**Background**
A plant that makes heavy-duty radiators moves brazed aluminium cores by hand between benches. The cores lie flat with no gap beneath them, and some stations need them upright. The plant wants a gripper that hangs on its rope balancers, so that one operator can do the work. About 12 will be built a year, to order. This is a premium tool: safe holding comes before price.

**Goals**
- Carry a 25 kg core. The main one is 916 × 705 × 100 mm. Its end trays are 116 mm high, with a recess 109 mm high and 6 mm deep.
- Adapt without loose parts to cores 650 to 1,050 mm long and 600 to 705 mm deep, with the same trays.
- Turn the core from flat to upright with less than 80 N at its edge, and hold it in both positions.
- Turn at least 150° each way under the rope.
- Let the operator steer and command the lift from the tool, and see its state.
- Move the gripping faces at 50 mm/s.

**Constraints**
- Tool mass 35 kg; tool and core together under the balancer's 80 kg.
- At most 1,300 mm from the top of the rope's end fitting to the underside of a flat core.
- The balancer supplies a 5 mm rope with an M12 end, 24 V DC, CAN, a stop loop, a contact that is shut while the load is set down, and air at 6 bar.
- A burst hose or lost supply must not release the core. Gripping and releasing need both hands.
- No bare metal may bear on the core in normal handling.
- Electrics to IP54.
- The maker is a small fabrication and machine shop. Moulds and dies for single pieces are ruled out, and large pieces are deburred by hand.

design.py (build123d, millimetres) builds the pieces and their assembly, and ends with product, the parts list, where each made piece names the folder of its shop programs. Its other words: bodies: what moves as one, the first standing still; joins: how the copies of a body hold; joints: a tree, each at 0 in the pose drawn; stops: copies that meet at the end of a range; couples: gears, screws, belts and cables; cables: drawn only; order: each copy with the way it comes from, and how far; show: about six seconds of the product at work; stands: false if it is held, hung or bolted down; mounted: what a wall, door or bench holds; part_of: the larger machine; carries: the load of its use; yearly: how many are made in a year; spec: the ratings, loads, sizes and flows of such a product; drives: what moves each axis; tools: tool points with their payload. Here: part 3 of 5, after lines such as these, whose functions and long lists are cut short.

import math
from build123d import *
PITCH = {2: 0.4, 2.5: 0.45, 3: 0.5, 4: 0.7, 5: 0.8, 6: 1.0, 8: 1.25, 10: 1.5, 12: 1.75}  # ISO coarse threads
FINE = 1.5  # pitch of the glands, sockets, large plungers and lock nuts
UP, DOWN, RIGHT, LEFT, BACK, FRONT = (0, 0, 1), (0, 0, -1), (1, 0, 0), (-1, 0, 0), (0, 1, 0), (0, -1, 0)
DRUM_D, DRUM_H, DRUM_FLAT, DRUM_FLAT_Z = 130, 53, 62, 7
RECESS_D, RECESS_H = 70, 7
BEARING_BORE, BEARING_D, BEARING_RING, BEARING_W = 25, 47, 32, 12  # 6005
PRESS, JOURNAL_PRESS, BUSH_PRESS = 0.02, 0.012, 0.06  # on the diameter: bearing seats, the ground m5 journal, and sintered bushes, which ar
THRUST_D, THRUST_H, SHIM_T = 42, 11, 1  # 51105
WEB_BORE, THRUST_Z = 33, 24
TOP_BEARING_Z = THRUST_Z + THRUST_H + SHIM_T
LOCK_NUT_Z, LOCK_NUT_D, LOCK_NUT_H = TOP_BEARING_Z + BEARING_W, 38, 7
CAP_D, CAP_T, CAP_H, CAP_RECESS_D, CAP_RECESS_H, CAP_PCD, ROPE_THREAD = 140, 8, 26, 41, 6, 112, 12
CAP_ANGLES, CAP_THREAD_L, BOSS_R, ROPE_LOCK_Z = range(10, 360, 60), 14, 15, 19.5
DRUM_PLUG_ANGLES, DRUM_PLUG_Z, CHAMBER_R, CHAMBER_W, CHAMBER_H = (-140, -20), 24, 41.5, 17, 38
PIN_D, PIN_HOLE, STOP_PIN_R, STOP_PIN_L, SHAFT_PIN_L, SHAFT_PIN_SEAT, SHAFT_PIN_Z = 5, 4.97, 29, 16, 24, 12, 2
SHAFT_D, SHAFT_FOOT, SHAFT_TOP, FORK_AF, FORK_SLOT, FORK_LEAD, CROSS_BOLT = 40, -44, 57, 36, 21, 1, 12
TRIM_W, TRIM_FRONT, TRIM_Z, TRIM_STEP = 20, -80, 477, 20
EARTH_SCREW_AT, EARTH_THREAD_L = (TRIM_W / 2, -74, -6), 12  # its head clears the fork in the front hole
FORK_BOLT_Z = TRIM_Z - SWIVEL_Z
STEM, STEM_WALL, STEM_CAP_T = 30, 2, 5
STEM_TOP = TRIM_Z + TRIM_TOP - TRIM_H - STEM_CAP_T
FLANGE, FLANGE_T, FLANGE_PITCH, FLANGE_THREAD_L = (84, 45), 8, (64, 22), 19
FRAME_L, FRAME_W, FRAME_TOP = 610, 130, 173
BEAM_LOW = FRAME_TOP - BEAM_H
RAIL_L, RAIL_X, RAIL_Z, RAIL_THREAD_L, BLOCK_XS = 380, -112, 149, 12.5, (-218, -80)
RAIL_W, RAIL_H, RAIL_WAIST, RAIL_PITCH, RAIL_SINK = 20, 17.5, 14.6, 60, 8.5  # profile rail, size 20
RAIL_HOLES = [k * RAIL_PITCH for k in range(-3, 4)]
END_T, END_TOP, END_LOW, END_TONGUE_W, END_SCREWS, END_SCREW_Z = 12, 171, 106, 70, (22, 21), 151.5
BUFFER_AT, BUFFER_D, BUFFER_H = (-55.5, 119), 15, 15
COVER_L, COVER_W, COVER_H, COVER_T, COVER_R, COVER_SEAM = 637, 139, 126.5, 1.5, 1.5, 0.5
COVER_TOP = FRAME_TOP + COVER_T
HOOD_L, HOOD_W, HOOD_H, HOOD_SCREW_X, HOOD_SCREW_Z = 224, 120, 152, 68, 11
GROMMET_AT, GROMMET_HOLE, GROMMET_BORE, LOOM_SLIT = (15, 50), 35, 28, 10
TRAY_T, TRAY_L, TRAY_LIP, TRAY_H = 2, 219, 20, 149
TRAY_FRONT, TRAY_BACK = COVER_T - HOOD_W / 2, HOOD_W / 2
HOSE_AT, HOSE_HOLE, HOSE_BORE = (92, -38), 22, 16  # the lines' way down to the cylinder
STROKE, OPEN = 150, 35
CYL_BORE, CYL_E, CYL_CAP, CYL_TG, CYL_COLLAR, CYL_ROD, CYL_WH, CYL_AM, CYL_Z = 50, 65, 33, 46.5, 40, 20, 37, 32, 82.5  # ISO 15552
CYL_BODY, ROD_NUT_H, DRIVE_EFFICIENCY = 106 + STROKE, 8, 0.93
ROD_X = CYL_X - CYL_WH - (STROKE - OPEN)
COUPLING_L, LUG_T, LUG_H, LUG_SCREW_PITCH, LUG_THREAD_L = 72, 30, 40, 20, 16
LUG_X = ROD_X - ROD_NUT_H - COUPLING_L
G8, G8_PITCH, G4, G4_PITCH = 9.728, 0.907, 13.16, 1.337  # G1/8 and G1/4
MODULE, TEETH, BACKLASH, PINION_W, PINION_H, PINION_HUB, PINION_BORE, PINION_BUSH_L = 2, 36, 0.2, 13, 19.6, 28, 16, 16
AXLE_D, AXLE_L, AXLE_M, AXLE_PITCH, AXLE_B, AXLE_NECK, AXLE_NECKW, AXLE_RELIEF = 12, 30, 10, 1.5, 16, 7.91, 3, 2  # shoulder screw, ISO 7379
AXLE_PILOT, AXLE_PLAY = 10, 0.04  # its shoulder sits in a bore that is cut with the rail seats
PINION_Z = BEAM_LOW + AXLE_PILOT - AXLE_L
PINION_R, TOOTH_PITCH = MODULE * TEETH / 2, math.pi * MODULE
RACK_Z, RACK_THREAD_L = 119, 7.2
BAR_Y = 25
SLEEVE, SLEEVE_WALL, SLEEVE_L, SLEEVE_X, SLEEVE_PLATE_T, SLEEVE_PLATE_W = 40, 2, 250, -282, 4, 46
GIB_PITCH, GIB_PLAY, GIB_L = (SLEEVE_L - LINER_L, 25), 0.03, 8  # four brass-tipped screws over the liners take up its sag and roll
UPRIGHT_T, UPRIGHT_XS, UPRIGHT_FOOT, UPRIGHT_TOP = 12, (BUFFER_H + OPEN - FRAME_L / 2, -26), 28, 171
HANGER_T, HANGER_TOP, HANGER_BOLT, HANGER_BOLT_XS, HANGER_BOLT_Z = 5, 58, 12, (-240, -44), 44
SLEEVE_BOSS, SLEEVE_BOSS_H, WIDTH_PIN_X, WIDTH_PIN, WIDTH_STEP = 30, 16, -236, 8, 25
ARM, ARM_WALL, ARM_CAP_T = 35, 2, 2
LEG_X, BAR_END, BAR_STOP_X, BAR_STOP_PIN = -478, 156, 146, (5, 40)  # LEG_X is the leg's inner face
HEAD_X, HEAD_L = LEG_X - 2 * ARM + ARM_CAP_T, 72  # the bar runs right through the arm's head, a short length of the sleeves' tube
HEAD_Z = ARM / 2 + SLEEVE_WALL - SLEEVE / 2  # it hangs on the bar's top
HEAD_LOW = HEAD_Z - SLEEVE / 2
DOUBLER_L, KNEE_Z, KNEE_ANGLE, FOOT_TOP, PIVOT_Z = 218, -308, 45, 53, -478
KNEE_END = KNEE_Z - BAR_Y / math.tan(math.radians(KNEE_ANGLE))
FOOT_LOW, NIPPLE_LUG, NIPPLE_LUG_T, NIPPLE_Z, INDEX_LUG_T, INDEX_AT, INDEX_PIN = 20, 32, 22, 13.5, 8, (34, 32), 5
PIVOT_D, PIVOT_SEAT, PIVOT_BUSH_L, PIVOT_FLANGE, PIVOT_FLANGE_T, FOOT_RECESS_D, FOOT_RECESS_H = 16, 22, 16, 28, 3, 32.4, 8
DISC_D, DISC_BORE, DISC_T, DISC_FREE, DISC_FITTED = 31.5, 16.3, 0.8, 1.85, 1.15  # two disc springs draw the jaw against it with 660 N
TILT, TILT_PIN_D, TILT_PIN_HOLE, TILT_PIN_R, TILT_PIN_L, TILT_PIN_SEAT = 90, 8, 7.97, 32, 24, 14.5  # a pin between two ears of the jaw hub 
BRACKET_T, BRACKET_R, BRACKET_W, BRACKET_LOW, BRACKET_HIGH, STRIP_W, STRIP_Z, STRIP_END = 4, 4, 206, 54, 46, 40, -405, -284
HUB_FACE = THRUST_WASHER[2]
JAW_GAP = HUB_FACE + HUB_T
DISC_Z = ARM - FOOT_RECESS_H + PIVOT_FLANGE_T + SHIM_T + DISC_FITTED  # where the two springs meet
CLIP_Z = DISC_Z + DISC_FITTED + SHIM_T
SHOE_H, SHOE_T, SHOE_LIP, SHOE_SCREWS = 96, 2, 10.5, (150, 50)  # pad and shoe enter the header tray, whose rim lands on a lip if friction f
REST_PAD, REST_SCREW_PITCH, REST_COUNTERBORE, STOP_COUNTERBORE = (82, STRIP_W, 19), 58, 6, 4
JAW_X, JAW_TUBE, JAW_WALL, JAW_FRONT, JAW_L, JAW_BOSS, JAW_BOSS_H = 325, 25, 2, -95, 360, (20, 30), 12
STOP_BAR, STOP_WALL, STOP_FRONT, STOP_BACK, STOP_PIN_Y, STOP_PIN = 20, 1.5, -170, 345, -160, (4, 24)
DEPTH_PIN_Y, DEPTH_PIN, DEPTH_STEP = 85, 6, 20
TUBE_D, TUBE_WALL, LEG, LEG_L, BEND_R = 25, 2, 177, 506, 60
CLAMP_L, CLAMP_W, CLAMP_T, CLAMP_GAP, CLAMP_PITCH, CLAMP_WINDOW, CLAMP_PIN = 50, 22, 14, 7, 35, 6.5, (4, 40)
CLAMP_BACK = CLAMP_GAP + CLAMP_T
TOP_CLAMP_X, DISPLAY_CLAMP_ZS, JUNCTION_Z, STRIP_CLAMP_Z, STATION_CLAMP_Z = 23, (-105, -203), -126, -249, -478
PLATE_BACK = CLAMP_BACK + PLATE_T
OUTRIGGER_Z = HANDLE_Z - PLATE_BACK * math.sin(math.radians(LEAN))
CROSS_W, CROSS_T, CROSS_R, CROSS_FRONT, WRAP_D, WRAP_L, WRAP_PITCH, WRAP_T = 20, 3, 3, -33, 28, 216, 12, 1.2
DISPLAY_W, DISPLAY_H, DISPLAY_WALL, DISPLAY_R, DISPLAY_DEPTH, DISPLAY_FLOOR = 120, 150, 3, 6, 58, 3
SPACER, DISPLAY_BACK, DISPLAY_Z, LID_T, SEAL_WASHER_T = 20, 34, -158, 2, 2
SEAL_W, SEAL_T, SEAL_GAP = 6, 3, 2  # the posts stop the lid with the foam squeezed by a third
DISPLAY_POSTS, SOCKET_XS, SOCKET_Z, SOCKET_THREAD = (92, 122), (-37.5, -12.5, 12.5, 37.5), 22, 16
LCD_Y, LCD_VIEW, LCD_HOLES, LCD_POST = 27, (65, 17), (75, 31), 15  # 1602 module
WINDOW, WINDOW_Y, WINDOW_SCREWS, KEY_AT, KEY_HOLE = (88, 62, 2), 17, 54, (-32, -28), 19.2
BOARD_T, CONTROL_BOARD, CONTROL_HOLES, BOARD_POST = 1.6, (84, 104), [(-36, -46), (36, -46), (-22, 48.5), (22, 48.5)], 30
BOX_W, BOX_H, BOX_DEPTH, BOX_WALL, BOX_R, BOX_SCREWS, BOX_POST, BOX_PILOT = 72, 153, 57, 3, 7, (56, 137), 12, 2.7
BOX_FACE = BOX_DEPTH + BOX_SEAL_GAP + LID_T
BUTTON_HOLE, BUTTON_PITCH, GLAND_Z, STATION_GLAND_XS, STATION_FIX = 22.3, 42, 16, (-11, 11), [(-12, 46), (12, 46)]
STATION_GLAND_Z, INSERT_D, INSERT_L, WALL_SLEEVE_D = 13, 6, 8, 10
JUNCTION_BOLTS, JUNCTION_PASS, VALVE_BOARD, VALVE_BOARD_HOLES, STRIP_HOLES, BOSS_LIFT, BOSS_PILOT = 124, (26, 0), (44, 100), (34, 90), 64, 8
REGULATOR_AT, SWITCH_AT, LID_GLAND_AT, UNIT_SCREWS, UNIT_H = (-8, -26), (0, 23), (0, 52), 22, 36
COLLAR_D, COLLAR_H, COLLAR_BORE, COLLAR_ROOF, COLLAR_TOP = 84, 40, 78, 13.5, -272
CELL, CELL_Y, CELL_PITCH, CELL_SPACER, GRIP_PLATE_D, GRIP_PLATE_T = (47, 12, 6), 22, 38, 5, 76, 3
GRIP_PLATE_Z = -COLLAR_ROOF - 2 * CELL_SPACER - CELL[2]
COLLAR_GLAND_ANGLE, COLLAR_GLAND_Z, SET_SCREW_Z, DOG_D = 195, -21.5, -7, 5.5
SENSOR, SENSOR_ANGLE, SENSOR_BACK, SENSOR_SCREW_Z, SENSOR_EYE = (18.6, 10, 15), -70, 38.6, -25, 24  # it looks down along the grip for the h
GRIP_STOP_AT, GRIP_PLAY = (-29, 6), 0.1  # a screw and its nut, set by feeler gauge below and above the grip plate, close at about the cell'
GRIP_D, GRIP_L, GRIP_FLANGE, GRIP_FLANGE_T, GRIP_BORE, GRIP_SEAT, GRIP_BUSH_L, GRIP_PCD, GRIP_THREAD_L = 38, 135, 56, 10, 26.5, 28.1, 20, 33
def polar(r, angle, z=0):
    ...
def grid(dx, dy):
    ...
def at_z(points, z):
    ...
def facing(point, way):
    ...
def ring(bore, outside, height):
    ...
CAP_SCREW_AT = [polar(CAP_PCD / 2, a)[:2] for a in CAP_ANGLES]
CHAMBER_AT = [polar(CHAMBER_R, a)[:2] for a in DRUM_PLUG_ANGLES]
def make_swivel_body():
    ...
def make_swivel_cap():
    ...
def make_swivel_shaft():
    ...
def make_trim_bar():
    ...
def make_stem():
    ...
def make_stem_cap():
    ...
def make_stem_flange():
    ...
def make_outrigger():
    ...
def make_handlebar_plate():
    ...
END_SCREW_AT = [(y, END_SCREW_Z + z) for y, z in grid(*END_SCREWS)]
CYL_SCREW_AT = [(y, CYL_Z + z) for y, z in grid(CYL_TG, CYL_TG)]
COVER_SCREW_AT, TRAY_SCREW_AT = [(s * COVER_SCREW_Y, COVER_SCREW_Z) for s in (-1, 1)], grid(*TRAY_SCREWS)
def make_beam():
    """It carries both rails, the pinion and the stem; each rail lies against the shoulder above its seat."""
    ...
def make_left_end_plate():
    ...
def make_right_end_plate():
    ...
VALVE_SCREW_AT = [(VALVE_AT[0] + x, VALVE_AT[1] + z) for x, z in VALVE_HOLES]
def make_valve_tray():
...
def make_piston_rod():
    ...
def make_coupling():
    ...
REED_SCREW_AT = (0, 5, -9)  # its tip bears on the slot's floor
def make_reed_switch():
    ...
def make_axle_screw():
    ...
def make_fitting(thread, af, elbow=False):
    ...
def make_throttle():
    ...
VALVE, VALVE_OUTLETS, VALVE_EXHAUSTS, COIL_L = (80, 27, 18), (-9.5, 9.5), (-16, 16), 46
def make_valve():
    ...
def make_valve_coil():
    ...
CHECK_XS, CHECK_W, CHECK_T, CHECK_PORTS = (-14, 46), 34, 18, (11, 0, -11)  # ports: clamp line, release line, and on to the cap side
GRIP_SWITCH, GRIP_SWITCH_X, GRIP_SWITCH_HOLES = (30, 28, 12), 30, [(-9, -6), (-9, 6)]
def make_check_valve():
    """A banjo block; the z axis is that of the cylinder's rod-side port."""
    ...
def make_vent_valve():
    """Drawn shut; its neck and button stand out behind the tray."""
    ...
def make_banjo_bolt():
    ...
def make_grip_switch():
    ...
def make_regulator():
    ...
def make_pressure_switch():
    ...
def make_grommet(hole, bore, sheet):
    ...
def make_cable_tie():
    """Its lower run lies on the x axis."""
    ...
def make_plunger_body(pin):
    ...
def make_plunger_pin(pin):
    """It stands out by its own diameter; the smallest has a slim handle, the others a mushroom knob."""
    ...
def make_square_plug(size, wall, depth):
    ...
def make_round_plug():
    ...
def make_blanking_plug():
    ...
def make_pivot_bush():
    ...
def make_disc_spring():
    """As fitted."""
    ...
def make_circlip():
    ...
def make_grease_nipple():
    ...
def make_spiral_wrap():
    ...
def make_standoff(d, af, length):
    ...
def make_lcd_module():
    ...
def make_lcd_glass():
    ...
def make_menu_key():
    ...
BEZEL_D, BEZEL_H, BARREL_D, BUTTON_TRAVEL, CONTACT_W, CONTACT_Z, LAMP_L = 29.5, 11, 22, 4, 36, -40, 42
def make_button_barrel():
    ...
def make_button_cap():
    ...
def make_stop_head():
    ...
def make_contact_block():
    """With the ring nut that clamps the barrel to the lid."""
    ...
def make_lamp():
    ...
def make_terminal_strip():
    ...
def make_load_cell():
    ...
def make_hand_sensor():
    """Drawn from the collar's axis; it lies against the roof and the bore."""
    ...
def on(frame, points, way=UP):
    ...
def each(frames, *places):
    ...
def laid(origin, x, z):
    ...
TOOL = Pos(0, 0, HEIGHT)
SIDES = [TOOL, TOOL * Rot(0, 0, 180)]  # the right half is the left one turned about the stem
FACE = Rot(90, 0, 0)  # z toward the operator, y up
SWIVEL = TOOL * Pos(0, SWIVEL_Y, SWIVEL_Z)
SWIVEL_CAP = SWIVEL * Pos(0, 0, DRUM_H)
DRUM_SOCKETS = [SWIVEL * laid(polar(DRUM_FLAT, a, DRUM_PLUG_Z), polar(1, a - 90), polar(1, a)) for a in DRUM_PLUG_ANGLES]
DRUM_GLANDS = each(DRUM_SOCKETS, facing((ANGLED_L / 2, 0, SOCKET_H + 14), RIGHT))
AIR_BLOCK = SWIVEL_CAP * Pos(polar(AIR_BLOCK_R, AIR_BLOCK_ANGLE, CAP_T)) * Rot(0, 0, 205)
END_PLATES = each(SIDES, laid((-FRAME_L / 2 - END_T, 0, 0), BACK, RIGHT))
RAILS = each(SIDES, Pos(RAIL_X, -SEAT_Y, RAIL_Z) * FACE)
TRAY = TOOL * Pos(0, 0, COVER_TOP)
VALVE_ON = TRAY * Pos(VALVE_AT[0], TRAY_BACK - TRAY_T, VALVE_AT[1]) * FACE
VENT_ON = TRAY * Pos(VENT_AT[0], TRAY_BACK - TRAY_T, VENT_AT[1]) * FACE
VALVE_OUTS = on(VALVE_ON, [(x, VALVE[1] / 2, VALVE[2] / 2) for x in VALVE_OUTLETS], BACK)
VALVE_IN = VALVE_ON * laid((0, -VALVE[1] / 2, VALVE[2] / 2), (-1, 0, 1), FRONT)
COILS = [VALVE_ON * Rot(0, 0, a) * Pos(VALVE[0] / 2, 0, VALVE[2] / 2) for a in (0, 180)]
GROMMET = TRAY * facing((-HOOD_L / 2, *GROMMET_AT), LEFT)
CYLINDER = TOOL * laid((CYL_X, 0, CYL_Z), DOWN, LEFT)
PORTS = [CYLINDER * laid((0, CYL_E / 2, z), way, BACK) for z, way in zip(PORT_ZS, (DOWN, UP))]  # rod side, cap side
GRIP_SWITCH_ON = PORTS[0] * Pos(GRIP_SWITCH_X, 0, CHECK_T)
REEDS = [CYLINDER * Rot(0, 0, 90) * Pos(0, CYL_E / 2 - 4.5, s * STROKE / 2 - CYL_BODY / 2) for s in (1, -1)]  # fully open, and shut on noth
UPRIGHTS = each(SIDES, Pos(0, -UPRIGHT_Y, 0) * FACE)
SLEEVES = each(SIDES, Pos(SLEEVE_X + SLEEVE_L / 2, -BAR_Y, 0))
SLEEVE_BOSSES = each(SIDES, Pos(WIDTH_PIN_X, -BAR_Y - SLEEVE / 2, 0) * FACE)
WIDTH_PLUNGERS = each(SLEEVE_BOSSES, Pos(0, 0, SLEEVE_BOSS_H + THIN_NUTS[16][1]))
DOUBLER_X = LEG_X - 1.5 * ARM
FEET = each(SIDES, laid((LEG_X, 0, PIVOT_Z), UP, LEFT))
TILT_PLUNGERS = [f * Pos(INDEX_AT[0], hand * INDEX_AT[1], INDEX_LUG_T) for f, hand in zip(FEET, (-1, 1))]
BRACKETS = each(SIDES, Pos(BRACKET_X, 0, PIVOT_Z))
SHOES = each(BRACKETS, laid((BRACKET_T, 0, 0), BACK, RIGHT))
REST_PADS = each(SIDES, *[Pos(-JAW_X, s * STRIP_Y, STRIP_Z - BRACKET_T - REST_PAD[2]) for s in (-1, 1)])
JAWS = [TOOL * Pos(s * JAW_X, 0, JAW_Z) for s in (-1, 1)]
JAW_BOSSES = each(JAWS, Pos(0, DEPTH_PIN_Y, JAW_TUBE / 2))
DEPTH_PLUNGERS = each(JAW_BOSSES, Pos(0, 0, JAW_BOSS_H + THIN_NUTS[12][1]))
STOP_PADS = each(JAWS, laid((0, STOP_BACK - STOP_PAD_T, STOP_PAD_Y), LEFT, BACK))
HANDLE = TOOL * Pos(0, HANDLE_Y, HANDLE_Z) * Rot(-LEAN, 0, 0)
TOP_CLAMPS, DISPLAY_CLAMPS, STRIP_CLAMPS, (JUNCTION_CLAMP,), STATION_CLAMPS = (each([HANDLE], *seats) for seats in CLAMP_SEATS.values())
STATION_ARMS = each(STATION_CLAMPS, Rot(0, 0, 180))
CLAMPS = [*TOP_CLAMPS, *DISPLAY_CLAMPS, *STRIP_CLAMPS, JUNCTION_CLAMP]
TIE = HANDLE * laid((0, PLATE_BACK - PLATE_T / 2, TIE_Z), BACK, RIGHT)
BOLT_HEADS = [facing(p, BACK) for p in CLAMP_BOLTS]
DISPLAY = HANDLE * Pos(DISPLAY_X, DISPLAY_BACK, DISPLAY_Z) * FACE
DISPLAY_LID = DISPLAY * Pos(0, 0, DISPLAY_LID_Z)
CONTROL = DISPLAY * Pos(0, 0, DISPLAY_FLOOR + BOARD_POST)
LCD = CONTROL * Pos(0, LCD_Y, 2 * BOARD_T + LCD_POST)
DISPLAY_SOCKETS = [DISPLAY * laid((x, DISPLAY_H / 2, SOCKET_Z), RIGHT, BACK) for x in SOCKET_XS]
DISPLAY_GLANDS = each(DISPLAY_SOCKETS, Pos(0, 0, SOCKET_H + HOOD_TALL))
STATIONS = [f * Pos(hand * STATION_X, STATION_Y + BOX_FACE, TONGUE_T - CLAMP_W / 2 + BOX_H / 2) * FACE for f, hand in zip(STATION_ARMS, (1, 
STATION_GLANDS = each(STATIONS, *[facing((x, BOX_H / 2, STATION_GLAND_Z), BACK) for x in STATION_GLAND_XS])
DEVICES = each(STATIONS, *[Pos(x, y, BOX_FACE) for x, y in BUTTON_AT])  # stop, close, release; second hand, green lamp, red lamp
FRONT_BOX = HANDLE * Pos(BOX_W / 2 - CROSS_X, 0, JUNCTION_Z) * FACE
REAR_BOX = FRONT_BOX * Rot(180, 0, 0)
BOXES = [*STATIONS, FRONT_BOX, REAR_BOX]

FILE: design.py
BOX_PORTS = each([FRONT_BOX, REAR_BOX], *[laid((0, s * BOX_H / 2, GLAND_Z), RIGHT, (0, s, 0)) for s in (1, -1)])  # front top, front bottom, rear bottom, rear top
REGULATOR, SWITCH, LID_GLAND = (REAR_BOX * Pos(*p, BOX_FACE) for p in (REGULATOR_AT, SWITCH_AT, LID_GLAND_AT))
SWITCH_GLAND = SWITCH * facing((31, 0, UNIT_H / 2), RIGHT)
BOSS_TOP = BOX_WALL + BOSS_LIFT
COLLAR = HANDLE * Pos(LEG, 0, COLLAR_TOP)
GRIP = COLLAR * Pos(0, 0, GRIP_PLATE_Z - GRIP_PLATE_T)
HAND_SENSOR = COLLAR * Rot(0, 0, SENSOR_ANGLE)
COLLAR_GLAND = COLLAR * facing(polar(COLLAR_D / 2, COLLAR_GLAND_ANGLE, COLLAR_GLAND_Z), polar(1, COLLAR_GLAND_ANGLE))
WRAP_Y = CROSS_FRONT + math.sqrt((WRAP_D / 2 - WRAP_T) ** 2 - (CROSS_W / 2) ** 2)
BEHIND = Rot(180, 0, 0)


def bolt_ends(clamps, reach):
    """On both bolts of each clamp, that far past its inner half."""
    return [c * facing((x, -CLAMP_BACK - reach, 0), FRONT) for c in clamps for x, _, _ in CLAMP_BOLTS]


SEAL_WASHERS = bolt_ends(DISPLAY_CLAMPS, SPACER + DISPLAY_WALL) + bolt_ends([JUNCTION_CLAMP], BOX_WALL)
ON_WASHERS = each(SEAL_WASHERS, Pos(0, 0, SEAL_WASHER_T))

PLACES = {
    "Swivel body": [SWIVEL], "Swivel cap": [SWIVEL_CAP], "Swivel shaft": [SWIVEL], "Cap screw": on(SWIVEL_CAP, at_z(CAP_SCREW_AT, CAP_T)),
    "Bearing inner ring": on(SWIVEL, [(0, 0, RECESS_H), (0, 0, TOP_BEARING_Z)]), "Bearing outer ring": on(SWIVEL, [(0, 0, RECESS_H), (0, 0, TOP_BEARING_Z)]),
    "Thrust race": [SWIVEL * Pos(0, 0, THRUST_Z)], "Thrust shaft washer": [SWIVEL * Pos(0, 0, THRUST_Z + THRUST_H - 3.3)], "Swivel shim": [SWIVEL * Pos(0, 0, THRUST_Z + THRUST_H)],
    "Shaft nut": [SWIVEL * Pos(0, 0, LOCK_NUT_Z)], "Drum pin": [SWIVEL * Pos(0, -STOP_PIN_R, 0)], "Shaft pin": on(SWIVEL, [(0, SHAFT_D / 2 - SHAFT_PIN_SEAT, SHAFT_PIN_Z)], BACK),
    "Rope terminal": [SWIVEL_CAP * Pos(0, 0, CAP_H)], "Terminal lock screw": on(SWIVEL_CAP, [(0, ROPE_THREAD / 2 + 10, ROPE_LOCK_Z)], BACK),
    "Air block": [AIR_BLOCK], "Angled plug": each(DRUM_SOCKETS, Pos(0, 0, SOCKET_H)), "Plug latch": each(DRUM_SOCKETS, Pos(0, 0, SOCKET_H)),
    "Socket": [*DRUM_SOCKETS, *DISPLAY_SOCKETS], "Drum gland": [*DRUM_GLANDS, *on(SWIVEL_CAP, at_z(CHAMBER_AT, CAP_T))],
    "Cross bolt": on(SWIVEL, [(-FORK_AF / 2, 0, FORK_BOLT_Z)], LEFT), "Cross spacer": on(SWIVEL, [(FORK_AF / 2, 0, FORK_BOLT_Z)], RIGHT), "Cross nut": on(SWIVEL, [(FORK_AF / 2 + 10, 0, FORK_BOLT_Z)], RIGHT),
    "Trim bar": [TOOL * Pos(0, 0, TRIM_Z)], "Earth screw": on(TOOL * Pos(0, 0, TRIM_Z), [EARTH_SCREW_AT], RIGHT), "Stem cap": [TOOL * Pos(0, 0, STEM_TOP)],
    "Stem": [TOOL * laid((0, 0, FRAME_TOP + FLANGE_T), UP, RIGHT)], "Stem flange": [TOOL * Pos(0, 0, FRAME_TOP)], "Flange screw": on(TOOL, at_z(grid(*FLANGE_PITCH), FRAME_TOP + FLANGE_T)),
    "Outrigger": [TOOL * laid((0, -STEM / 2, OUTRIGGER_Z), FRONT, LEFT)], "Handlebar plate": [HANDLE * Pos(0, PLATE_BACK, 0) * FACE], "Cable tie": [TIE],
    "Beam": [TOOL], "Left end plate": END_PLATES[:1], "Right end plate": END_PLATES[1:], "End screw": each(END_PLATES, *[facing((*p, 0), DOWN) for p in END_SCREW_AT]),
    "Rail": RAILS, "Rail screw": each(RAILS, *[Pos(x, 0, RAIL_H - RAIL_SINK) for x in RAIL_HOLES]), "Rail block": each(RAILS, *[Pos(x - RAIL_X, 0, 0) for x in BLOCK_XS]),
    "Buffer": each(END_PLATES, Pos(*BUFFER_AT, END_T)), "Housing cover": each(SIDES, Pos(0, 0, COVER_TOP)), "Cover screw": each(END_PLATES, *[facing((*p, -COVER_T), DOWN) for p in COVER_SCREW_AT]),
    "Valve tray": [TRAY], "Tray grommet": [TRAY * Pos(*HOSE_AT, TRAY_T)], "Tray screw": on(TRAY, at_z(TRAY_SCREW_AT, TRAY_T)),
    "Clinch nut": on(TRAY, [(s * HOOD_SCREW_X, TRAY_FRONT + TRAY_T, HOOD_SCREW_Z) for s in (-1, 1)], BACK),
    "Upper cover": [TRAY * Pos(0, 0, HOOD_H)], "Upper cover screw": on(TRAY, [(s * HOOD_SCREW_X, -HOOD_W / 2, HOOD_SCREW_Z) for s in (-1, 1)], FRONT), "Grommet": [GROMMET],
    "Valve": [VALVE_ON], "Valve coil": COILS, "Valve fitting": VALVE_OUTS, "Valve elbow": [VALVE_IN],
    "Throttle": on(VALVE_ON, [(x, -VALVE[1] / 2, VALVE[2] / 2) for x in VALVE_EXHAUSTS], FRONT),
    "Valve screw": on(TRAY, [(x, TRAY_BACK - TRAY_T - VALVE[2], z) for x, z in VALVE_SCREW_AT], FRONT), "Valve nut": on(TRAY, [(x, TRAY_BACK, z) for x, z in VALVE_SCREW_AT], BACK),
    "Cylinder": [CYLINDER], "Piston rod": [CYLINDER * Pos(0, 0, STROKE - OPEN)], "Rod nut": on(TOOL, [(ROD_X, 0, CYL_Z)], LEFT),
    "Coupling": on(TOOL, [(ROD_X - ROD_NUT_H, 0, CYL_Z)], LEFT), "Cylinder screw": on(END_PLATES[1], at_z(CYL_SCREW_AT, 0), DOWN), "Cylinder elbow": PORTS[1:], "Reed switch": REEDS,
    "Reed screw": each(REEDS, facing(REED_SCREW_AT, BACK)),
    "Vent valve": [VENT_ON], "Check valve": PORTS[:1], "Banjo bolt": [PORTS[0] * Pos(0, 0, CHECK_T)], "Grip switch": [GRIP_SWITCH_ON], "Grip switch screw": on(GRIP_SWITCH_ON, at_z(GRIP_SWITCH_HOLES, GRIP_SWITCH[2])),
    "Pinion": [TOOL * Pos(0, 0, PINION_Z)], "Pinion bush": [TOOL * Pos(0, 0, PINION_Z)], "Pinion axle": on(TOOL, [(0, 0, BEAM_LOW + AXLE_PILOT)], DOWN),
    "Sleeve": each(SIDES, Pos(SLEEVE_X, -BAR_Y, 0)), "Sleeve plate": each(SLEEVES, Pos(0, 0, SLEEVE / 2)), "Sleeve boss": SLEEVE_BOSSES,
    "Sleeve liner": each(SLEEVES, *[Pos(s * GIB_PITCH[0] / 2, 0, SLEEVE_WALL - SLEEVE / 2) for s in (-1, 1)]), "Gib screw": each(SLEEVES, *[Pos(*p, ARM / 2 + GIB_PLAY) for p in GIB_AT]),
    "Hanger": each(UPRIGHTS, Pos(0, 0, -HANGER_T)), "Hanger bolt": each(UPRIGHTS, *[Pos(*p, UPRIGHT_T) for p in HANGER_BOLT_AT]), "Hanger nut": each(UPRIGHTS, *[facing((*p, -HANGER_T), DOWN) for p in HANGER_BOLT_AT]),
    "Upright": UPRIGHTS, "Block screw": each(UPRIGHTS, *[Pos(*p, UPRIGHT_T) for p in BLOCK_SCREW_AT]),
    "Drive lug": [TOOL * Pos(LUG_X - LUG_T / 2, 0, CYL_Z)], "Lug screw": on(UPRIGHTS[0], at_z(LUG_SCREW_AT, UPRIGHT_T)),
    "Rack": each(SIDES, Pos(0, -PINION_R, RACK_Z)), "Rack screw": each(UPRIGHTS, *[Pos(*p, UPRIGHT_T) for p in RACK_SCREW_AT]),
    "Width plunger": WIDTH_PLUNGERS, "Width knob": WIDTH_PLUNGERS, "Width nut": each(SLEEVE_BOSSES, Pos(0, 0, SLEEVE_BOSS_H)),
    "Slide bar": each(SIDES, Pos(HEAD_X, -BAR_Y, 0)), "Bar plug": each(SIDES, laid((BAR_END, -BAR_Y, 0), UP, RIGHT)), "Bar stop pin": each(SIDES, facing((BAR_STOP_X, ARM / 2 - BAR_Y, 0), FRONT)),
    "Upper leg": each(SIDES, laid((LEG_X - ARM / 2, -BAR_Y, HEAD_LOW), DOWN, RIGHT)), "Knee": each(SIDES, laid((LEG_X - ARM / 2, -BAR_Y, KNEE_Z), DOWN, RIGHT) * Rot(0, 0, KNEE_ANGLE)),
    "Lower leg": each(SIDES, laid((LEG_X - ARM / 2, 0, KNEE_END), DOWN, RIGHT)), "Doubler": each(SIDES, laid((DOUBLER_X, -BAR_Y, HEAD_LOW), DOWN, FRONT)),
    "Arm head": each(SIDES, Pos(HEAD_X, -BAR_Y, HEAD_Z)), "Arm cap": each(SIDES, laid((HEAD_X, -BAR_Y, HEAD_Z), UP, LEFT)),
    "Doubler cap": each(SIDES, laid((DOUBLER_X, -BAR_Y, HEAD_LOW - DOUBLER_L), (1, 0, -1), (-1, 0, -1))),

    "Left foot": FEET[:1], "Right foot": FEET[1:], "Pivot bush": each(FEET, BEHIND, Pos(0, 0, ARM - FOOT_RECESS_H)), "Pivot pin": FEET, "Thrust washer": each(FEET, Pos(0, 0, -HUB_FACE)),
    "Pivot shim": each(FEET, Pos(0, 0, DISC_Z - DISC_FITTED - SHIM_T), Pos(0, 0, DISC_Z + DISC_FITTED)), "Disc spring": each(FEET, Pos(0, 0, DISC_Z) * BEHIND, Pos(0, 0, DISC_Z)), "Circlip": each(FEET, Pos(0, 0, CLIP_Z)),
    "Grease nipple": [f * facing((0, hand * NIPPLE_LUG, NIPPLE_Z), (0, hand, 0)) for f, hand in zip(FEET, (-1, 1))], "Tilt plunger": TILT_PLUNGERS, "Tilt handle": TILT_PLUNGERS,
    "Tilt nut": each(TILT_PLUNGERS, Pos(0, 0, -INDEX_LUG_T) * BEHIND), "Tilt pin": each(FEET, facing((TILT_PIN_R, 0, TILT_PIN_SEAT), DOWN)),
    "Jaw hub": [f * Pos(0, 0, -JAW_GAP) * Rot(0, 0, hand * TILT / 2) for f, hand in zip(FEET, (-1, 1))],
    "Jaw bracket": BRACKETS, "Pad shoe": SHOES, "End pad": each(SHOES, Pos(0, 0, SHOE_T)), "Shoe screw": each(SHOES, *[Pos(*p, SHOE_T) for p in SHOE_SCREW_AT]), "Rest pad": REST_PADS,
    "Rest screw": each(REST_PADS, *[facing((s * REST_SCREW_PITCH / 2, 0, REST_COUNTERBORE), DOWN) for s in (-1, 1)]), "Rest nut": each(REST_PADS, *[Pos(s * REST_SCREW_PITCH / 2, 0, REST_PAD[2] + BRACKET_T) for s in (-1, 1)]),
    "Jaw tube": each(JAWS, laid((0, JAW_FRONT, 0), BACK, UP)), "Jaw boss": JAW_BOSSES, "Depth plunger": DEPTH_PLUNGERS, "Depth knob": DEPTH_PLUNGERS, "Depth nut": each(JAW_BOSSES, Pos(0, 0, JAW_BOSS_H)),
    "Stop bar": each(JAWS, laid((0, STOP_FRONT, 0), BACK, UP)), "Stop bar plug": each(JAWS, Pos(0, STOP_FRONT, 0) * FACE), "Stop bar pin": each(JAWS, facing((STOP_BAR / 2, STOP_PIN_Y, 0), LEFT)),
    "Stop plate": each(JAWS, laid((0, STOP_BACK, 0), LEFT, BACK)), "Stop pad": STOP_PADS, "Stop pad screw": each(STOP_PADS, *[facing((*p, STOP_COUNTERBORE), DOWN) for p in STOP_PAD_SCREWS]),
    "Core": [TOOL * Pos(0, 0, PIVOT_Z)],
    "Handlebar": [HANDLE], "Handlebar plug": on(HANDLE, [(s * LEG, 0, -LEG_L) for s in (-1, 1)], DOWN),
    "Clamp half": [*each(CLAMPS, Pos(), Rot(0, 0, 180)), *STATION_CLAMPS], "Left station arm": STATION_ARMS[:1], "Right station arm": STATION_ARMS[1:],
    "Top clamp bolt": each(TOP_CLAMPS, *BOLT_HEADS), "Display bolt": each(DISPLAY_CLAMPS, *BOLT_HEADS), "Clamp bolt": each([*STRIP_CLAMPS, JUNCTION_CLAMP], *BOLT_HEADS), "Station bolt": each(STATION_CLAMPS, *BOLT_HEADS),
    "Display screw": ON_WASHERS[:4], "Clamp nut": [*bolt_ends(STRIP_CLAMPS, CROSS_T), *ON_WASHERS[4:]], "Sealing washer": SEAL_WASHERS, "Wall sleeve": bolt_ends([JUNCTION_CLAMP], 0),
    "Clamp pin": each(CLAMPS + STATION_CLAMPS, facing((0, -CLAMP_PIN[1] / 2, 0), BACK)),
    "Box spacer": each(DISPLAY_CLAMPS, Pos(0, -CLAMP_BACK - SPACER / 2, 0)), "Cross strip": [HANDLE * Pos(0, 0, STRIP_CLAMP_Z)], "Spiral wrap": on(HANDLE, [(-WRAP_L / 2, WRAP_Y, STRIP_CLAMP_Z)], RIGHT),
    "Display frame": [DISPLAY], "Display floor": [DISPLAY], "Display gasket": [DISPLAY_LID * Pos(0, 0, -SEAL_GAP)], "Display lid": [DISPLAY_LID], "Window": [DISPLAY_LID * Pos(0, WINDOW_Y, LID_T)],
    "Window screw": on(DISPLAY_LID, at_z(WINDOW_SCREW_AT, LID_T + WINDOW[2])), "Window nut": on(DISPLAY_LID, at_z(WINDOW_SCREW_AT, 0), DOWN), "Lid post": on(DISPLAY, at_z(grid(*DISPLAY_POSTS), DISPLAY_FLOOR)),
    "Post screw": on(DISPLAY, at_z(grid(*DISPLAY_POSTS), 0), DOWN) + on(DISPLAY_LID, at_z(grid(*DISPLAY_POSTS), LID_T)),
    "Control board": [CONTROL], "Board post": on(DISPLAY, at_z(CONTROL_HOLES, DISPLAY_FLOOR)), "Board screw": on(DISPLAY, at_z(CONTROL_HOLES, 0), DOWN) + on(CONTROL, at_z(CONTROL_HOLES, BOARD_T)),
    "LCD module": [LCD], "LCD glass": [LCD], "LCD post": on(CONTROL, at_z(LCD_SCREW_AT, BOARD_T)), "LCD screw": on(CONTROL, at_z(LCD_SCREW_AT, 0), DOWN) + on(LCD, at_z(grid(*LCD_HOLES), 0)),
    "Menu key": [DISPLAY_LID * Pos(*KEY_AT, LID_T)], "Menu key nut": [DISPLAY_LID * Pos(*KEY_AT) * BEHIND],
    "Straight plug": each(DISPLAY_SOCKETS, Pos(0, 0, SOCKET_H)), "Grey gland": [*DISPLAY_GLANDS[:3], SWITCH_GLAND], "Elbow gland": BOX_PORTS[:1],
    "Black gland": [DISPLAY_GLANDS[3], BOX_PORTS[1]], "Loom gland": [BOX_PORTS[2], LID_GLAND], "Blanking plug": BOX_PORTS[3:],
    "Large lock nut": each([*DISPLAY_SOCKETS, *BOX_PORTS[:3]], Pos(0, 0, -BOX_WALL) * BEHIND) + [LID_GLAND * Pos(0, 0, -LID_T) * BEHIND],
    "Small gland": [*STATION_GLANDS, COLLAR_GLAND], "Small lock nut": each(STATION_GLANDS, Pos(0, 0, -BOX_WALL) * BEHIND) + [VENT_ON * Pos(0, 0, -TRAY_T) * BEHIND],
    "Station box": STATIONS, "Junction box": BOXES[2:], "Box gasket": each(BOXES, Pos(0, 0, BOX_DEPTH)), "Lid screw": each(BOXES, *[Pos(*p, BOX_FACE) for p in grid(*BOX_SCREWS)]),
    "Station lid": each(STATIONS, Pos(0, 0, BOX_FACE - LID_T)), "Blank lid": [FRONT_BOX * Pos(0, 0, BOX_FACE - LID_T)], "Air lid": [REAR_BOX * Pos(0, 0, BOX_FACE - LID_T)],
    "Station screw": [f * facing((*p, -CLAMP_W / 2), DOWN) for f, hand in zip(STATION_ARMS, (1, -1)) for p in station_screws(hand)],
    "Station insert": each(STATIONS, *[facing((x, -BOX_H / 2, z), FRONT) for x, z in STATION_FIX]),
    "Junction screw": on(FRONT_BOX, [(0, s * JUNCTION_BOLTS / 2, BOX_WALL) for s in (-1, 1)]), "Junction nut": on(REAR_BOX, [(0, s * JUNCTION_BOLTS / 2, BOX_WALL) for s in (1, -1)]),
    "Stop barrel": DEVICES[:1], "Stop head": DEVICES[:1], "Stop contacts": each(DEVICES[:1], Pos(0, 0, -LID_T)), "Stop legend": DEVICES[:1],
    "Button barrel": DEVICES[1:4], "Button cap": DEVICES[1:4], "Button contacts": each(DEVICES[1:4], Pos(0, 0, -LID_T)),
    "Green lamp": DEVICES[4:5], "Red lamp": DEVICES[5:], "Lamp nut": each(DEVICES[4:], Pos(0, 0, -LID_T) * BEHIND),
    "Terminal strip": [FRONT_BOX * Pos(TERMINAL_AT[0][0], 0, BOSS_TOP)], "Terminal screw": on(FRONT_BOX, at_z(TERMINAL_AT, BOSS_TOP + 5)),
    "Valve board": [REAR_BOX * Pos(0, 0, BOSS_TOP)], "Valve board screw": on(REAR_BOX, at_z(grid(*VALVE_BOARD_HOLES), BOSS_TOP + BOARD_T)),
    "Regulator": [REGULATOR], "Pressure switch": [SWITCH], "Unit screw": on(REAR_BOX, at_z(UNIT_SCREW_AT, BOX_FACE - LID_T), DOWN),
    "Grip collar": [COLLAR], "Grip sleeve": [GRIP], "Grip plate": [GRIP], "Grip bush": on(GRIP, [(0, 0, -GRIP_BUSH_L), (0, 0, -GRIP_L)]), "Grip screw": on(GRIP, at_z(GRIP_SCREW_AT, GRIP_PLATE_T)),
    "Load cell": [COLLAR * Pos(0, CELL_Y, GRIP_PLATE_Z + CELL_SPACER)], "Cell spacer": on(COLLAR, [(*CELL_FIXED, -COLLAR_ROOF - CELL_SPACER), (*CELL_LIVE, GRIP_PLATE_Z)]),
    "Upper cell screw": [COLLAR * Pos(*CELL_FIXED)], "Lower cell screw": on(GRIP, [(*CELL_LIVE, 0)], DOWN), "Collar set screw": on(COLLAR, [(0, TUBE_D / 2 + 21, SET_SCREW_Z)], BACK),
    "Hand sensor": [HAND_SENSOR], "Sensor screw": on(COLLAR, [SENSOR_SCREW_AT], polar(1, SENSOR_ANGLE)),
    "Grip stop screw": on(GRIP, [(*GRIP_STOP_AT, -GRIP_PLAY)], DOWN), "Grip stop nut": [GRIP * Pos(*GRIP_STOP_AT, GRIP_PLATE_T + GRIP_PLAY)],
}


def placed(name, piece):
    return [place * piece for place in PLACES[name]]


if __name__ == "__main__":
    assembly = Compound(children=[
        *placed("Swivel body", make_swivel_body()),  # Swivel body
        *placed("Swivel cap", make_swivel_cap()),  # Swivel cap
        *placed("Swivel shaft", make_swivel_shaft()),  # Swivel shaft
        *placed("Cap screw", make_cap_screw(6, 20)),  # Cap screw
        *placed("Bearing inner ring", ring(BEARING_BORE, BEARING_RING, BEARING_W)),  # Bearing inner ring
        *placed("Bearing outer ring", ring(BEARING_RING, BEARING_D, BEARING_W)),  # Bearing outer ring
        *placed("Thrust race", make_thrust_race()),  # Thrust race
        *placed("Thrust shaft washer", ring(BEARING_BORE, THRUST_D, 3.3)),  # Thrust shaft washer
        *placed("Swivel shim", ring(BEARING_BORE + 0.1, 31, SHIM_T)),  # Swivel shim
        *placed("Shaft nut", make_shaft_nut()),  # Shaft nut
        *placed("Drum pin", make_dowel(PIN_D, STOP_PIN_L)),  # Drum pin
        *placed("Shaft pin", make_dowel(PIN_D, SHAFT_PIN_L)),  # Shaft pin
        *placed("Rope terminal", make_rope_terminal()),  # Rope terminal
        *placed("Terminal lock screw", make_grub_screw(6, 10)),  # Terminal lock screw
        *placed("Air block", make_air_block()),  # Air block
        *placed("Angled plug", make_angled_plug()),  # Angled plug
        *placed("Plug latch", make_plug_latch()),  # Plug latch
        *placed("Socket", make_socket()),  # Socket
        *placed("Drum gland", make_gland(12)),  # Drum gland
        *placed("Cross bolt", make_cross_bolt()),  # Cross bolt
        *placed("Cross spacer", ring(12.5, 17, 10)),  # Cross spacer
        *placed("Cross nut", make_lock_nut(CROSS_BOLT)),  # Cross nut
        *placed("Trim bar", make_trim_bar()),  # Trim bar
        *placed("Earth screw", make_button_screw(6, 10)),  # Earth screw
        *placed("Stem cap", make_stem_cap()),  # Stem cap
        *placed("Stem", make_stem()),  # Stem
        *placed("Stem flange", make_stem_flange()),  # Stem flange
        *placed("Flange screw", make_cap_screw(8, 25)),  # Flange screw
        *placed("Outrigger", make_outrigger()),  # Outrigger
        *placed("Handlebar plate", make_handlebar_plate()),  # Handlebar plate
        *placed("Cable tie", make_cable_tie()),  # Cable tie
        *placed("Beam", make_beam()),  # Beam
        *placed("Left end plate", make_left_end_plate()),  # Left end plate
        *placed("Right end plate", make_right_end_plate()),  # Right end plate
        *placed("End screw", make_sunk_screw(6, 25)),  # End screw
        *placed("Rail", make_rail()),  # Rail
        *placed("Rail screw", make_cap_screw(5, 20)),  # Rail screw
        *placed("Rail block", make_rail_block()),  # Rail block
        *placed("Buffer", make_buffer()),  # Buffer
        *placed("Housing cover", make_housing_cover()),  # Housing cover
        *placed("Cover screw", make_button_screw(5, 12)),  # Cover screw
        *placed("Valve tray", make_valve_tray()),  # Valve tray
        *placed("Tray grommet", make_grommet(HOSE_HOLE, HOSE_BORE, TRAY_T)),  # Tray grommet
        *placed("Tray screw", make_button_screw(4, 12)),  # Tray screw
        *placed("Clinch nut", make_clinch_nut()),  # Clinch nut
        *placed("Upper cover", make_upper_cover()),  # Upper cover
        *placed("Upper cover screw", make_button_screw(4, 8)),  # Upper cover screw
        *placed("Grommet", make_grommet(GROMMET_HOLE, GROMMET_BORE, COVER_T)),  # Grommet
        *placed("Valve", make_valve()),  # Valve
        *placed("Valve coil", make_valve_coil()),  # Valve coil
        *placed("Valve fitting", make_fitting(G8, 12)),  # Valve fitting
        *placed("Valve elbow", make_fitting(G8, 12, elbow=True)),  # Valve elbow
        *placed("Throttle", make_throttle()),  # Throttle
        *placed("Valve screw", make_pan_screw(3, 25)),  # Valve screw
        *placed("Valve nut", make_lock_nut(3)),  # Valve nut
        *placed("Cylinder", make_cylinder()),  # Cylinder
        *placed("Piston rod", make_piston_rod()),  # Piston rod
        *placed("Rod nut", make_nut(16)),  # Rod nut
        *placed("Coupling", make_coupling()),  # Coupling
        *placed("Cylinder screw", make_sunk_screw(8, 25)),  # Cylinder screw
        *placed("Check valve", make_check_valve()),  # Check valve
        *placed("Banjo bolt", make_banjo_bolt()),  # Banjo bolt
        *placed("Vent valve", make_vent_valve()),  # Vent valve
        *placed("Grip switch", make_grip_switch()),  # Grip switch
        *placed("Grip switch screw", make_pan_screw(3, 16)),  # Grip switch screw
        *placed("Cylinder elbow", make_fitting(G4, 16, elbow=True)),  # Cylinder elbow
        *placed("Reed switch", make_reed_switch()),  # Reed switch
        *placed("Reed screw", make_grub_screw(2.5, 5)),  # Reed screw
        *placed("Pinion", make_pinion()),  # Pinion
        *placed("Pinion bush", ring(AXLE_D + AXLE_PLAY, PINION_BORE + BUSH_PRESS, PINION_BUSH_L)),  # Pinion bush
        *placed("Pinion axle", make_axle_screw()),  # Pinion axle
        *placed("Sleeve", make_sleeve()),  # Sleeve
        *placed("Sleeve plate", make_sleeve_plate()),  # Sleeve plate
        *placed("Sleeve boss", make_sleeve_boss()),  # Sleeve boss
        *placed("Sleeve liner", make_sleeve_liner()),  # Sleeve liner
        *placed("Gib screw", make_gib_screw()),  # Gib screw
        *placed("Hanger", make_hanger()),  # Hanger
        *placed("Hanger bolt", make_sunk_screw(HANGER_BOLT, 30)),  # Hanger bolt
        *placed("Hanger nut", make_nut(HANGER_BOLT, 18, 10.8)),  # Hanger nut
        *placed("Upright", make_upright()),  # Upright
        *placed("Block screw", make_cap_screw(5, 16)),  # Block screw
        *placed("Drive lug", make_drive_lug()),  # Drive lug
        *placed("Lug screw", make_button_screw(8, 25)),  # Lug screw
        *placed("Rack", make_rack()),  # Rack
        *placed("Rack screw", make_cap_screw(5, 16)),  # Rack screw
        *placed("Width plunger", make_plunger_body(WIDTH_PIN)),  # Width plunger
        *placed("Width knob", make_plunger_pin(WIDTH_PIN)),  # Width knob
        *placed("Width nut", make_nut(16)),  # Width nut
        *placed("Slide bar", make_slide_bar()),  # Slide bar
        *placed("Bar plug", make_square_plug(ARM, ARM_WALL, 5)),  # Bar plug
        *placed("Bar stop pin", make_spring_pin(*BAR_STOP_PIN)),  # Bar stop pin
        *placed("Upper leg", make_upper_leg()),  # Upper leg
        *placed("Knee", make_knee()),  # Knee
        *placed("Lower leg", make_lower_leg()),  # Lower leg
        *placed("Doubler", make_doubler()),  # Doubler
        *placed("Arm head", make_arm_head()),  # Arm head
        *placed("Arm cap", make_arm_cap()),  # Arm cap
        *placed("Doubler cap", make_doubler_cap()),  # Doubler cap
        *placed("Left foot", make_left_foot()),  # Left foot
        *placed("Right foot", make_right_foot()),  # Right foot
        *placed("Pivot bush", make_pivot_bush()),  # Pivot bush
        *placed("Pivot pin", make_pivot_pin()),  # Pivot pin
        *placed("Thrust washer", make_thrust_washer()),  # Thrust washer
        *placed("Pivot shim", ring(PIVOT_D + 0.1, 22, SHIM_T)),  # Pivot shim
        *placed("Disc spring", make_disc_spring()),  # Disc spring
        *placed("Circlip", make_circlip()),  # Circlip
        *placed("Grease nipple", make_grease_nipple()),  # Grease nipple
        *placed("Tilt plunger", make_plunger_body(INDEX_PIN)),  # Tilt plunger
        *placed("Tilt handle", make_plunger_pin(INDEX_PIN)),  # Tilt handle
        *placed("Tilt nut", make_nut(10)),  # Tilt nut
        *placed("Tilt pin", make_dowel(TILT_PIN_D, TILT_PIN_L)),  # Tilt pin
        *placed("Jaw bracket", make_jaw_bracket()),  # Jaw bracket
        *placed("Jaw hub", make_jaw_hub()),  # Jaw hub
        *placed("Pad shoe", make_pad_shoe()),  # Pad shoe
        *placed("End pad", make_end_pad()),  # End pad
        *placed("Shoe screw", make_button_screw(5, 6)),  # Shoe screw
        *placed("Rest pad", make_rest_pad()),  # Rest pad
        *placed("Rest screw", make_cap_screw(5, 25)),  # Rest screw
        *placed("Rest nut", make_lock_nut(5)),  # Rest nut
        *placed("Jaw tube", make_jaw_tube()),  # Jaw tube
        *placed("Jaw boss", make_jaw_boss()),  # Jaw boss
        *placed("Depth plunger", make_plunger_body(DEPTH_PIN)),  # Depth plunger
        *placed("Depth knob", make_plunger_pin(DEPTH_PIN)),  # Depth knob
        *placed("Depth nut", make_nut(12)),  # Depth nut
        *placed("Stop bar", make_stop_bar()),  # Stop bar
        *placed("Stop bar plug", make_square_plug(STOP_BAR, STOP_WALL, 6)),  # Stop bar plug
        *placed("Stop bar pin", make_spring_pin(*STOP_PIN)),  # Stop bar pin
        *placed("Stop plate", make_stop_plate()),  # Stop plate
        *placed("Stop pad", make_stop_pad()),  # Stop pad
        *placed("Stop pad screw", make_button_screw(5, 12)),  # Stop pad screw
        *placed("Core", make_core()),  # Core
        *placed("Handlebar", make_handlebar()),  # Handlebar
        *placed("Handlebar plug", make_round_plug()),  # Handlebar plug
        *placed("Clamp half", make_clamp_half()),  # Clamp half
        *placed("Left station arm", make_left_station_arm()),  # Left station arm
        *placed("Right station arm", make_right_station_arm()),  # Right station arm
        *placed("Top clamp bolt", make_button_screw(6, 50)),  # Top clamp bolt
        *placed("Display bolt", make_button_screw(6, 50)),  # Display bolt
        *placed("Display screw", make_button_screw(6, 14)),  # Display screw
        *placed("Clamp bolt", make_button_screw(6, 55)),  # Clamp bolt
        *placed("Station bolt", make_button_screw(6, 40)),  # Station bolt
        *placed("Clamp nut", make_lock_nut(6)),  # Clamp nut
        *placed("Sealing washer", ring(6.4, 16, SEAL_WASHER_T)),  # Sealing washer
        *placed("Wall sleeve", ring(6.4, WALL_SLEEVE_D, BOX_WALL)),  # Wall sleeve
        *placed("Clamp pin", make_spring_pin(*CLAMP_PIN)),  # Clamp pin
        *placed("Box spacer", make_box_spacer()),  # Box spacer
        *placed("Cross strip", make_cross_strip()),  # Cross strip
        *placed("Spiral wrap", make_spiral_wrap()),  # Spiral wrap
        *placed("Display frame", make_display_frame()),  # Display frame
        *placed("Display floor", make_display_floor()),  # Display floor
        *placed("Display gasket", make_display_gasket()),  # Display gasket
        *placed("Display lid", make_display_lid()),  # Display lid
        *placed("Window", make_window()),  # Window
        *placed("Window screw", make_pan_screw(3, 8)),  # Window screw
        *placed("Window nut", make_lock_nut(3)),  # Window nut
        *placed("Lid post", make_standoff(4, 7, DISPLAY_DEPTH + SEAL_GAP)),  # Lid post
        *placed("Post screw", make_pan_screw(4, 10)),  # Post screw
        *placed("Control board", make_control_board()),  # Control board
        *placed("Board post", make_standoff(3, 5.5, BOARD_POST)),  # Board post
        *placed("Board screw", make_pan_screw(3, 8)),  # Board screw
        *placed("LCD module", make_lcd_module()),  # LCD module
        *placed("LCD glass", make_lcd_glass()),  # LCD glass
        *placed("LCD post", make_standoff(2, 4, LCD_POST)),  # LCD post
        *placed("LCD screw", make_pan_screw(2, 6)),  # LCD screw
        *placed("Menu key", make_menu_key()),  # Menu key
        *placed("Menu key nut", make_nut(19, 22, 2.5)),  # Menu key nut
        *placed("Straight plug", make_straight_plug()),  # Straight plug
        *placed("Grey gland", make_gland(16)),  # Grey gland
        *placed("Elbow gland", make_elbow_gland()),  # Elbow gland
        *placed("Black gland", make_gland(16)),  # Black gland
        *placed("Loom gland", make_gland(16)),  # Loom gland
        *placed("Blanking plug", make_blanking_plug()),  # Blanking plug
        *placed("Large lock nut", make_nut(16, 19, 2.8)),  # Large lock nut
        *placed("Small gland", make_gland(12)),  # Small gland
        *placed("Small lock nut", make_nut(12, 15, 2.8)),  # Small lock nut
        *placed("Station box", make_station_box()),  # Station box
        *placed("Junction box", make_junction_box()),  # Junction box
        *placed("Box gasket", make_box_gasket()),  # Box gasket
        *placed("Lid screw", make_pan_screw(3.5, 16)),  # Lid screw
        *placed("Station lid", make_station_lid()),  # Station lid
        *placed("Blank lid", make_blank_lid()),  # Blank lid
        *placed("Air lid", make_air_lid()),  # Air lid
        *placed("Station screw", make_button_screw(5, 20)),  # Station screw
        *placed("Station insert", make_insert()),  # Station insert
        *placed("Junction screw", make_button_screw(5, 14)),  # Junction screw
        *placed("Junction nut", make_lock_nut(5)),  # Junction nut
        *placed("Stop barrel", make_button_barrel()),  # Stop barrel
        *placed("Stop head", make_stop_head()),  # Stop head
        *placed("Stop contacts", make_contact_block()),  # Stop contacts
        *placed("Stop legend", ring(BEZEL_D, 50, 0.8)),  # Stop legend
        *placed("Button barrel", make_button_barrel()),  # Button barrel
        *placed("Button cap", make_button_cap()),  # Button cap
        *placed("Button contacts", make_contact_block()),  # Button contacts
        *placed("Green lamp", make_lamp()),  # Green lamp
        *placed("Red lamp", make_lamp()),  # Red lamp
        *placed("Lamp nut", ring(BARREL_D, 29, 5)),  # Lamp nut
        *placed("Terminal strip", make_terminal_strip()),  # Terminal strip
        *placed("Terminal screw", make_pan_screw(2.9, 13)),  # Terminal screw
        *placed("Valve board", make_valve_board()),  # Valve board
        *placed("Valve board screw", make_pan_screw(2.9, 9.5)),  # Valve board screw
        *placed("Regulator", make_regulator()),  # Regulator
        *placed("Pressure switch", make_pressure_switch()),  # Pressure switch
        *placed("Unit screw", make_pan_screw(4, 8)),  # Unit screw
        *placed("Grip collar", make_grip_collar()),  # Grip collar
        *placed("Grip sleeve", make_grip_sleeve()),  # Grip sleeve
        *placed("Grip plate", make_grip_plate()),  # Grip plate
        *placed("Grip bush", ring(TUBE_D + 0.15, GRIP_SEAT - 0.05, GRIP_BUSH_L)),  # Grip bush
        *placed("Grip screw", make_button_screw(3, 8)),  # Grip screw
        *placed("Load cell", make_load_cell()),  # Load cell
        *placed("Cell spacer", ring(4.3, 8, CELL_SPACER)),  # Cell spacer
        *placed("Upper cell screw", make_button_screw(4, 25)),  # Upper cell screw
        *placed("Lower cell screw", make_button_screw(4, 14)),  # Lower cell screw
        *placed("Collar set screw", make_set_screw(8, 25)),  # Collar set screw
        *placed("Hand sensor", make_hand_sensor()),  # Hand sensor
        *placed("Sensor screw", make_button_screw(3, 8)),  # Sensor screw
        *placed("Grip stop screw", make_button_screw(4, 30)),  # Grip stop screw
        *placed("Grip stop nut", make_lock_nut(4)),  # Grip stop nut
    ])


# ---------------------------------------------------------------- the product

S235, S355, C45, ALLOY, STAINLESS = "mild steel S235", "structural steel S355", "steel C45", "alloy steel 42CrMo4", "stainless steel 304"
BRONZE, PHENOLIC = "phosphor bronze", "phenolic laminate"
ALU, ALU_SHEET, POM, FOAM = "aluminium 6061-T6", "aluminium 5052-H32", "acetal (POM)", "foam"  # the foam is closed-cell EPDM
YELLOW, SILVER, BLACK, BLACKENED, ZINC = "#e3d414 paint", "#cfccc6 paint", "black paint", "blackened steel", "zinc steel"
ANGLED_PLUG = "miniature square plug, 17 mm insert, latching angled hood, 21 poles, 50 V 6 A"
THRUST_BEARING, PROFILE_RAIL = "axial ball bearing 51105, 25 x 42 x 11, 39 kN static", f"profile rail and carriage 20, standard, {RAIL_L} long, 17.8 kN"
AIR_CYLINDER, SOLENOID_VALVE = "ISO air cylinder 50 x 150, 1178 N at 6 bar, with two reed switches 24 V 0.1 A", "spring-centred 5/3 solenoid air valve G1/8, exhaust centre, two coils 24 V DC 3 W, 8 bar"
CHECK_VALVE = "double pilot-operated check valve, G1/4 banjo for a cylinder port, 6 mm push-in ports, manual vent with a 4 mm push-in outlet, 10 bar"
EMERGENCY_STOP, PUSH_BUTTON = "mushroom emergency stop button for a 22 mm hole, 32 mm head, twist release, 2 NC, 24 V 3 A", "flush push button for a 22 mm hole, momentary, 2 NO, 24 V 3 A"
LCD_UNIT = "character LCD module 1602, 16 x 2, 80 x 36, 5 V"
WIDTH_PLUNGER, DEPTH_PLUNGER = "index plunger M16x1.5, pin 8, travel 8, mushroom knob", "index plunger M12x1.5, pin 6, travel 6, mushroom knob"
TILT_PLUNGER = "index plunger M10x1, pin 5, travel 5, slim handle, with rest position"  # both stay drawn back while the hands turn the core


def thread(d, pitch, start, end, is_male=False):
    return {"male": is_male, "d": d, "pitch": pitch, "from": start, "to": end}


def male(d, pitch, length):
    return [thread(d, pitch, (0, 0, 0), (0, 0, -length), True)]


def female(d, pitch, length):
    return [thread(d, pitch, (0, 0, 0), (0, 0, length))]


def both_ends(d, length):
    depth = min(10, length / 2)
    return [*female(d, PITCH[d], depth), thread(d, PITCH[d], (0, 0, length), (0, 0, length - depth))]


def made(material, finish, **more):
    return {"material": material, "finish": finish, **more}


def bought(name, material=None, finish=None, grams=None, threads=None):
    given = {"bought": name, "material": material, "finish": finish, "grams": grams, "threads": threads}
    return {key: value for key, value in given.items() if value}


def steel_grams(d, length):
    return round(7.85e-3 * math.pi / 4 * d**2 * length, 1)


def dowel(d, length):
    return bought(f"hardened dowel pin {d} m6 x {length}, steel, ISO 8734", "hardened steel, 60 HRC", "ground steel", steel_grams(d, length))


def spring_pin(d, length):
    return bought(f"slotted spring pin ISO 8752 {d} x {length}, heavy duty", "spring steel", BLACKENED, steel_grams(0.8 * d, length))


def sealing_screw(d, length, grams):
    return bought(f"self-sealing pan head screw M{d} x {length}, with an O-ring under the head", "stainless steel", "stainless steel", grams, male(d, PITCH[d], length))


VALVE_THREADS = [thread(G8, G8_PITCH, (x, s * VALVE[1] / 2, VALVE[2] / 2), (x, s * (VALVE[1] / 2 - 8), VALVE[2] / 2)) for s, xs in ((1, VALVE_OUTLETS), (-1, (0, *VALVE_EXHAUSTS))) for x in xs]

CYLINDER_THREADS = [*[thread(8, PITCH[8], (*p, -CYL_BODY), (*p, 16 - CYL_BODY)) for p in grid(CYL_TG, CYL_TG)], *[thread(G4, G4_PITCH, (0, CYL_E / 2, z), (0, CYL_E / 2 - 10, z)) for z in PORT_ZS]]
UNIT_THREADS = [thread(4, PITCH[4], (s * UNIT_SCREWS / 2, 0, 0), (s * UNIT_SCREWS / 2, 0, 9)) for s in (-1, 1)]

PIECES = {
    "Swivel body": made(ALU, "anodised aluminium", threads=[thread(SOCKET_THREAD, FINE, polar(DRUM_FLAT, a, DRUM_PLUG_Z), polar(DRUM_FLAT - 10, a, DRUM_PLUG_Z)) for a in DRUM_PLUG_ANGLES]),
    "Swivel cap": made(ALU, "anodised aluminium", threads=[thread(12, FINE, (*p, CAP_T), (*p, 0)) for p in CHAMBER_AT]),
    "Swivel shaft": made(ALLOY, "zinc steel", threads=[thread(BEARING_BORE, FINE, (0, 0, SHAFT_TOP), (0, 0, LOCK_NUT_Z - 1), True)]),
    "Trim bar": made(S355, YELLOW),
    "Stem cap": made(S355, YELLOW),
    "Stem": made(S355, YELLOW),
    "Stem flange": made(S355, YELLOW),
    "Outrigger": made(S355, YELLOW),
    "Handlebar plate": made(S355, YELLOW),
    "Beam": made(ALU, "aluminium"),
    "Left end plate": made(ALU_SHEET, "aluminium"),
    "Right end plate": made(ALU_SHEET, "aluminium"),
    "Housing cover": made(ALU_SHEET, YELLOW),
    "Valve tray": made(ALU_SHEET, YELLOW),
    "Upper cover": made(ALU_SHEET, YELLOW),
    "Pinion": made(C45, BLACKENED),
    "Sleeve": made(S355, YELLOW),
    "Sleeve plate": made(S355, YELLOW),
    "Sleeve boss": made(S355, YELLOW),
    "Sleeve liner": made(BRONZE, "bronze"),
    "Hanger": made(S355, YELLOW),
    "Upright": made(ALU_SHEET, YELLOW),
    "Drive lug": made(ALU, "aluminium", threads=[thread(16, FINE, (LUG_T / 2, 0, 0), (-LUG_T / 2, 0, 0))]),
    "Rack": made(C45, BLACKENED),
    "Slide bar": made(S355, BLACKENED),
    "Upper leg": made(S355, YELLOW),
    "Knee": made(S355, YELLOW),
    "Lower leg": made(S355, YELLOW),
    "Doubler": made(S355, YELLOW),
    "Arm head": made(S355, YELLOW),
    "Arm cap": made(S355, YELLOW),
    "Doubler cap": made(S355, YELLOW),
    "Left foot": made(S355, YELLOW),
    "Right foot": made(S355, YELLOW),
    "Pivot pin": made(C45, "ground steel"),
    "Thrust washer": made(PHENOLIC, "#5a3a22 plastic"),
    "Jaw bracket": made(S355, YELLOW),
    "Jaw hub": made(S355, YELLOW),
    "Pad shoe": made(ALU_SHEET, "aluminium"),
    "End pad": made("rubber NBR", "black rubber"),
    "Rest pad": made(POM, "white plastic"),
    "Jaw tube": made(S235, YELLOW),
    "Jaw boss": made(S235, YELLOW),
    "Stop bar": made(S235, BLACKENED),
    "Stop plate": made(S235, YELLOW),
    "Stop pad": made(POM, "#13734a plastic"),
    "Handlebar": made(ALU, "brushed aluminium"),
    "Clamp half": made(ALU, YELLOW),
    "Left station arm": made(ALU, YELLOW),
    "Right station arm": made(ALU, YELLOW),
    "Box spacer": made(ALU, YELLOW),
    "Cross strip": made(S235, YELLOW),
    "Display frame": made("aluminium 6063-T6", SILVER),
    "Display floor": made(ALU_SHEET, SILVER),
    "Display gasket": made(FOAM, "grey rubber"),
    "Display lid": made(ALU_SHEET, SILVER),
    "Window": made("acrylic", "clear"),
    "Control board": made("FR4", "green"),
    "Station box": made("PA12", YELLOW),
    "Junction box": made("PA12", YELLOW),
    "Box gasket": made(FOAM, "black rubber"),
    "Station lid": made(STAINLESS, "stainless steel"),
    "Blank lid": made(STAINLESS, "stainless steel"),
    "Air lid": made(STAINLESS, "stainless steel"),
    "Valve board": made("FR4", "green"),
    "Grip collar": made(ALU, BLACK, threads=[thread(12, FINE, *(polar(d / 2, COLLAR_GLAND_ANGLE, COLLAR_GLAND_Z) for d in (COLLAR_D, COLLAR_BORE)))]),
    "Grip sleeve": made(ALU, BLACK),
    "Grip plate": made(STAINLESS, "stainless steel"),
    "Cap screw": bought("ISO4762 M6x20", finish=ZINC),
    "Bearing inner ring": bought("BEARING 6005"),
    "Bearing outer ring": bought("BEARING 6005"),
    "Thrust race": bought(THRUST_BEARING, "bearing steel 100Cr6", "ground steel", 37),
    "Thrust shaft washer": bought(THRUST_BEARING, "bearing steel 100Cr6", "ground steel", 23),
    "Swivel shim": bought("shim ring 25 x 31 x 1", "steel", "bright steel", 2),
    "Shaft nut": bought("self-locking bearing nut M25 x 1.5", "steel", "zinc steel", 28, female(BEARING_BORE, FINE, LOCK_NUT_H)),
    "Drum pin": dowel(PIN_D, STOP_PIN_L),
    "Shaft pin": dowel(PIN_D, SHAFT_PIN_L),
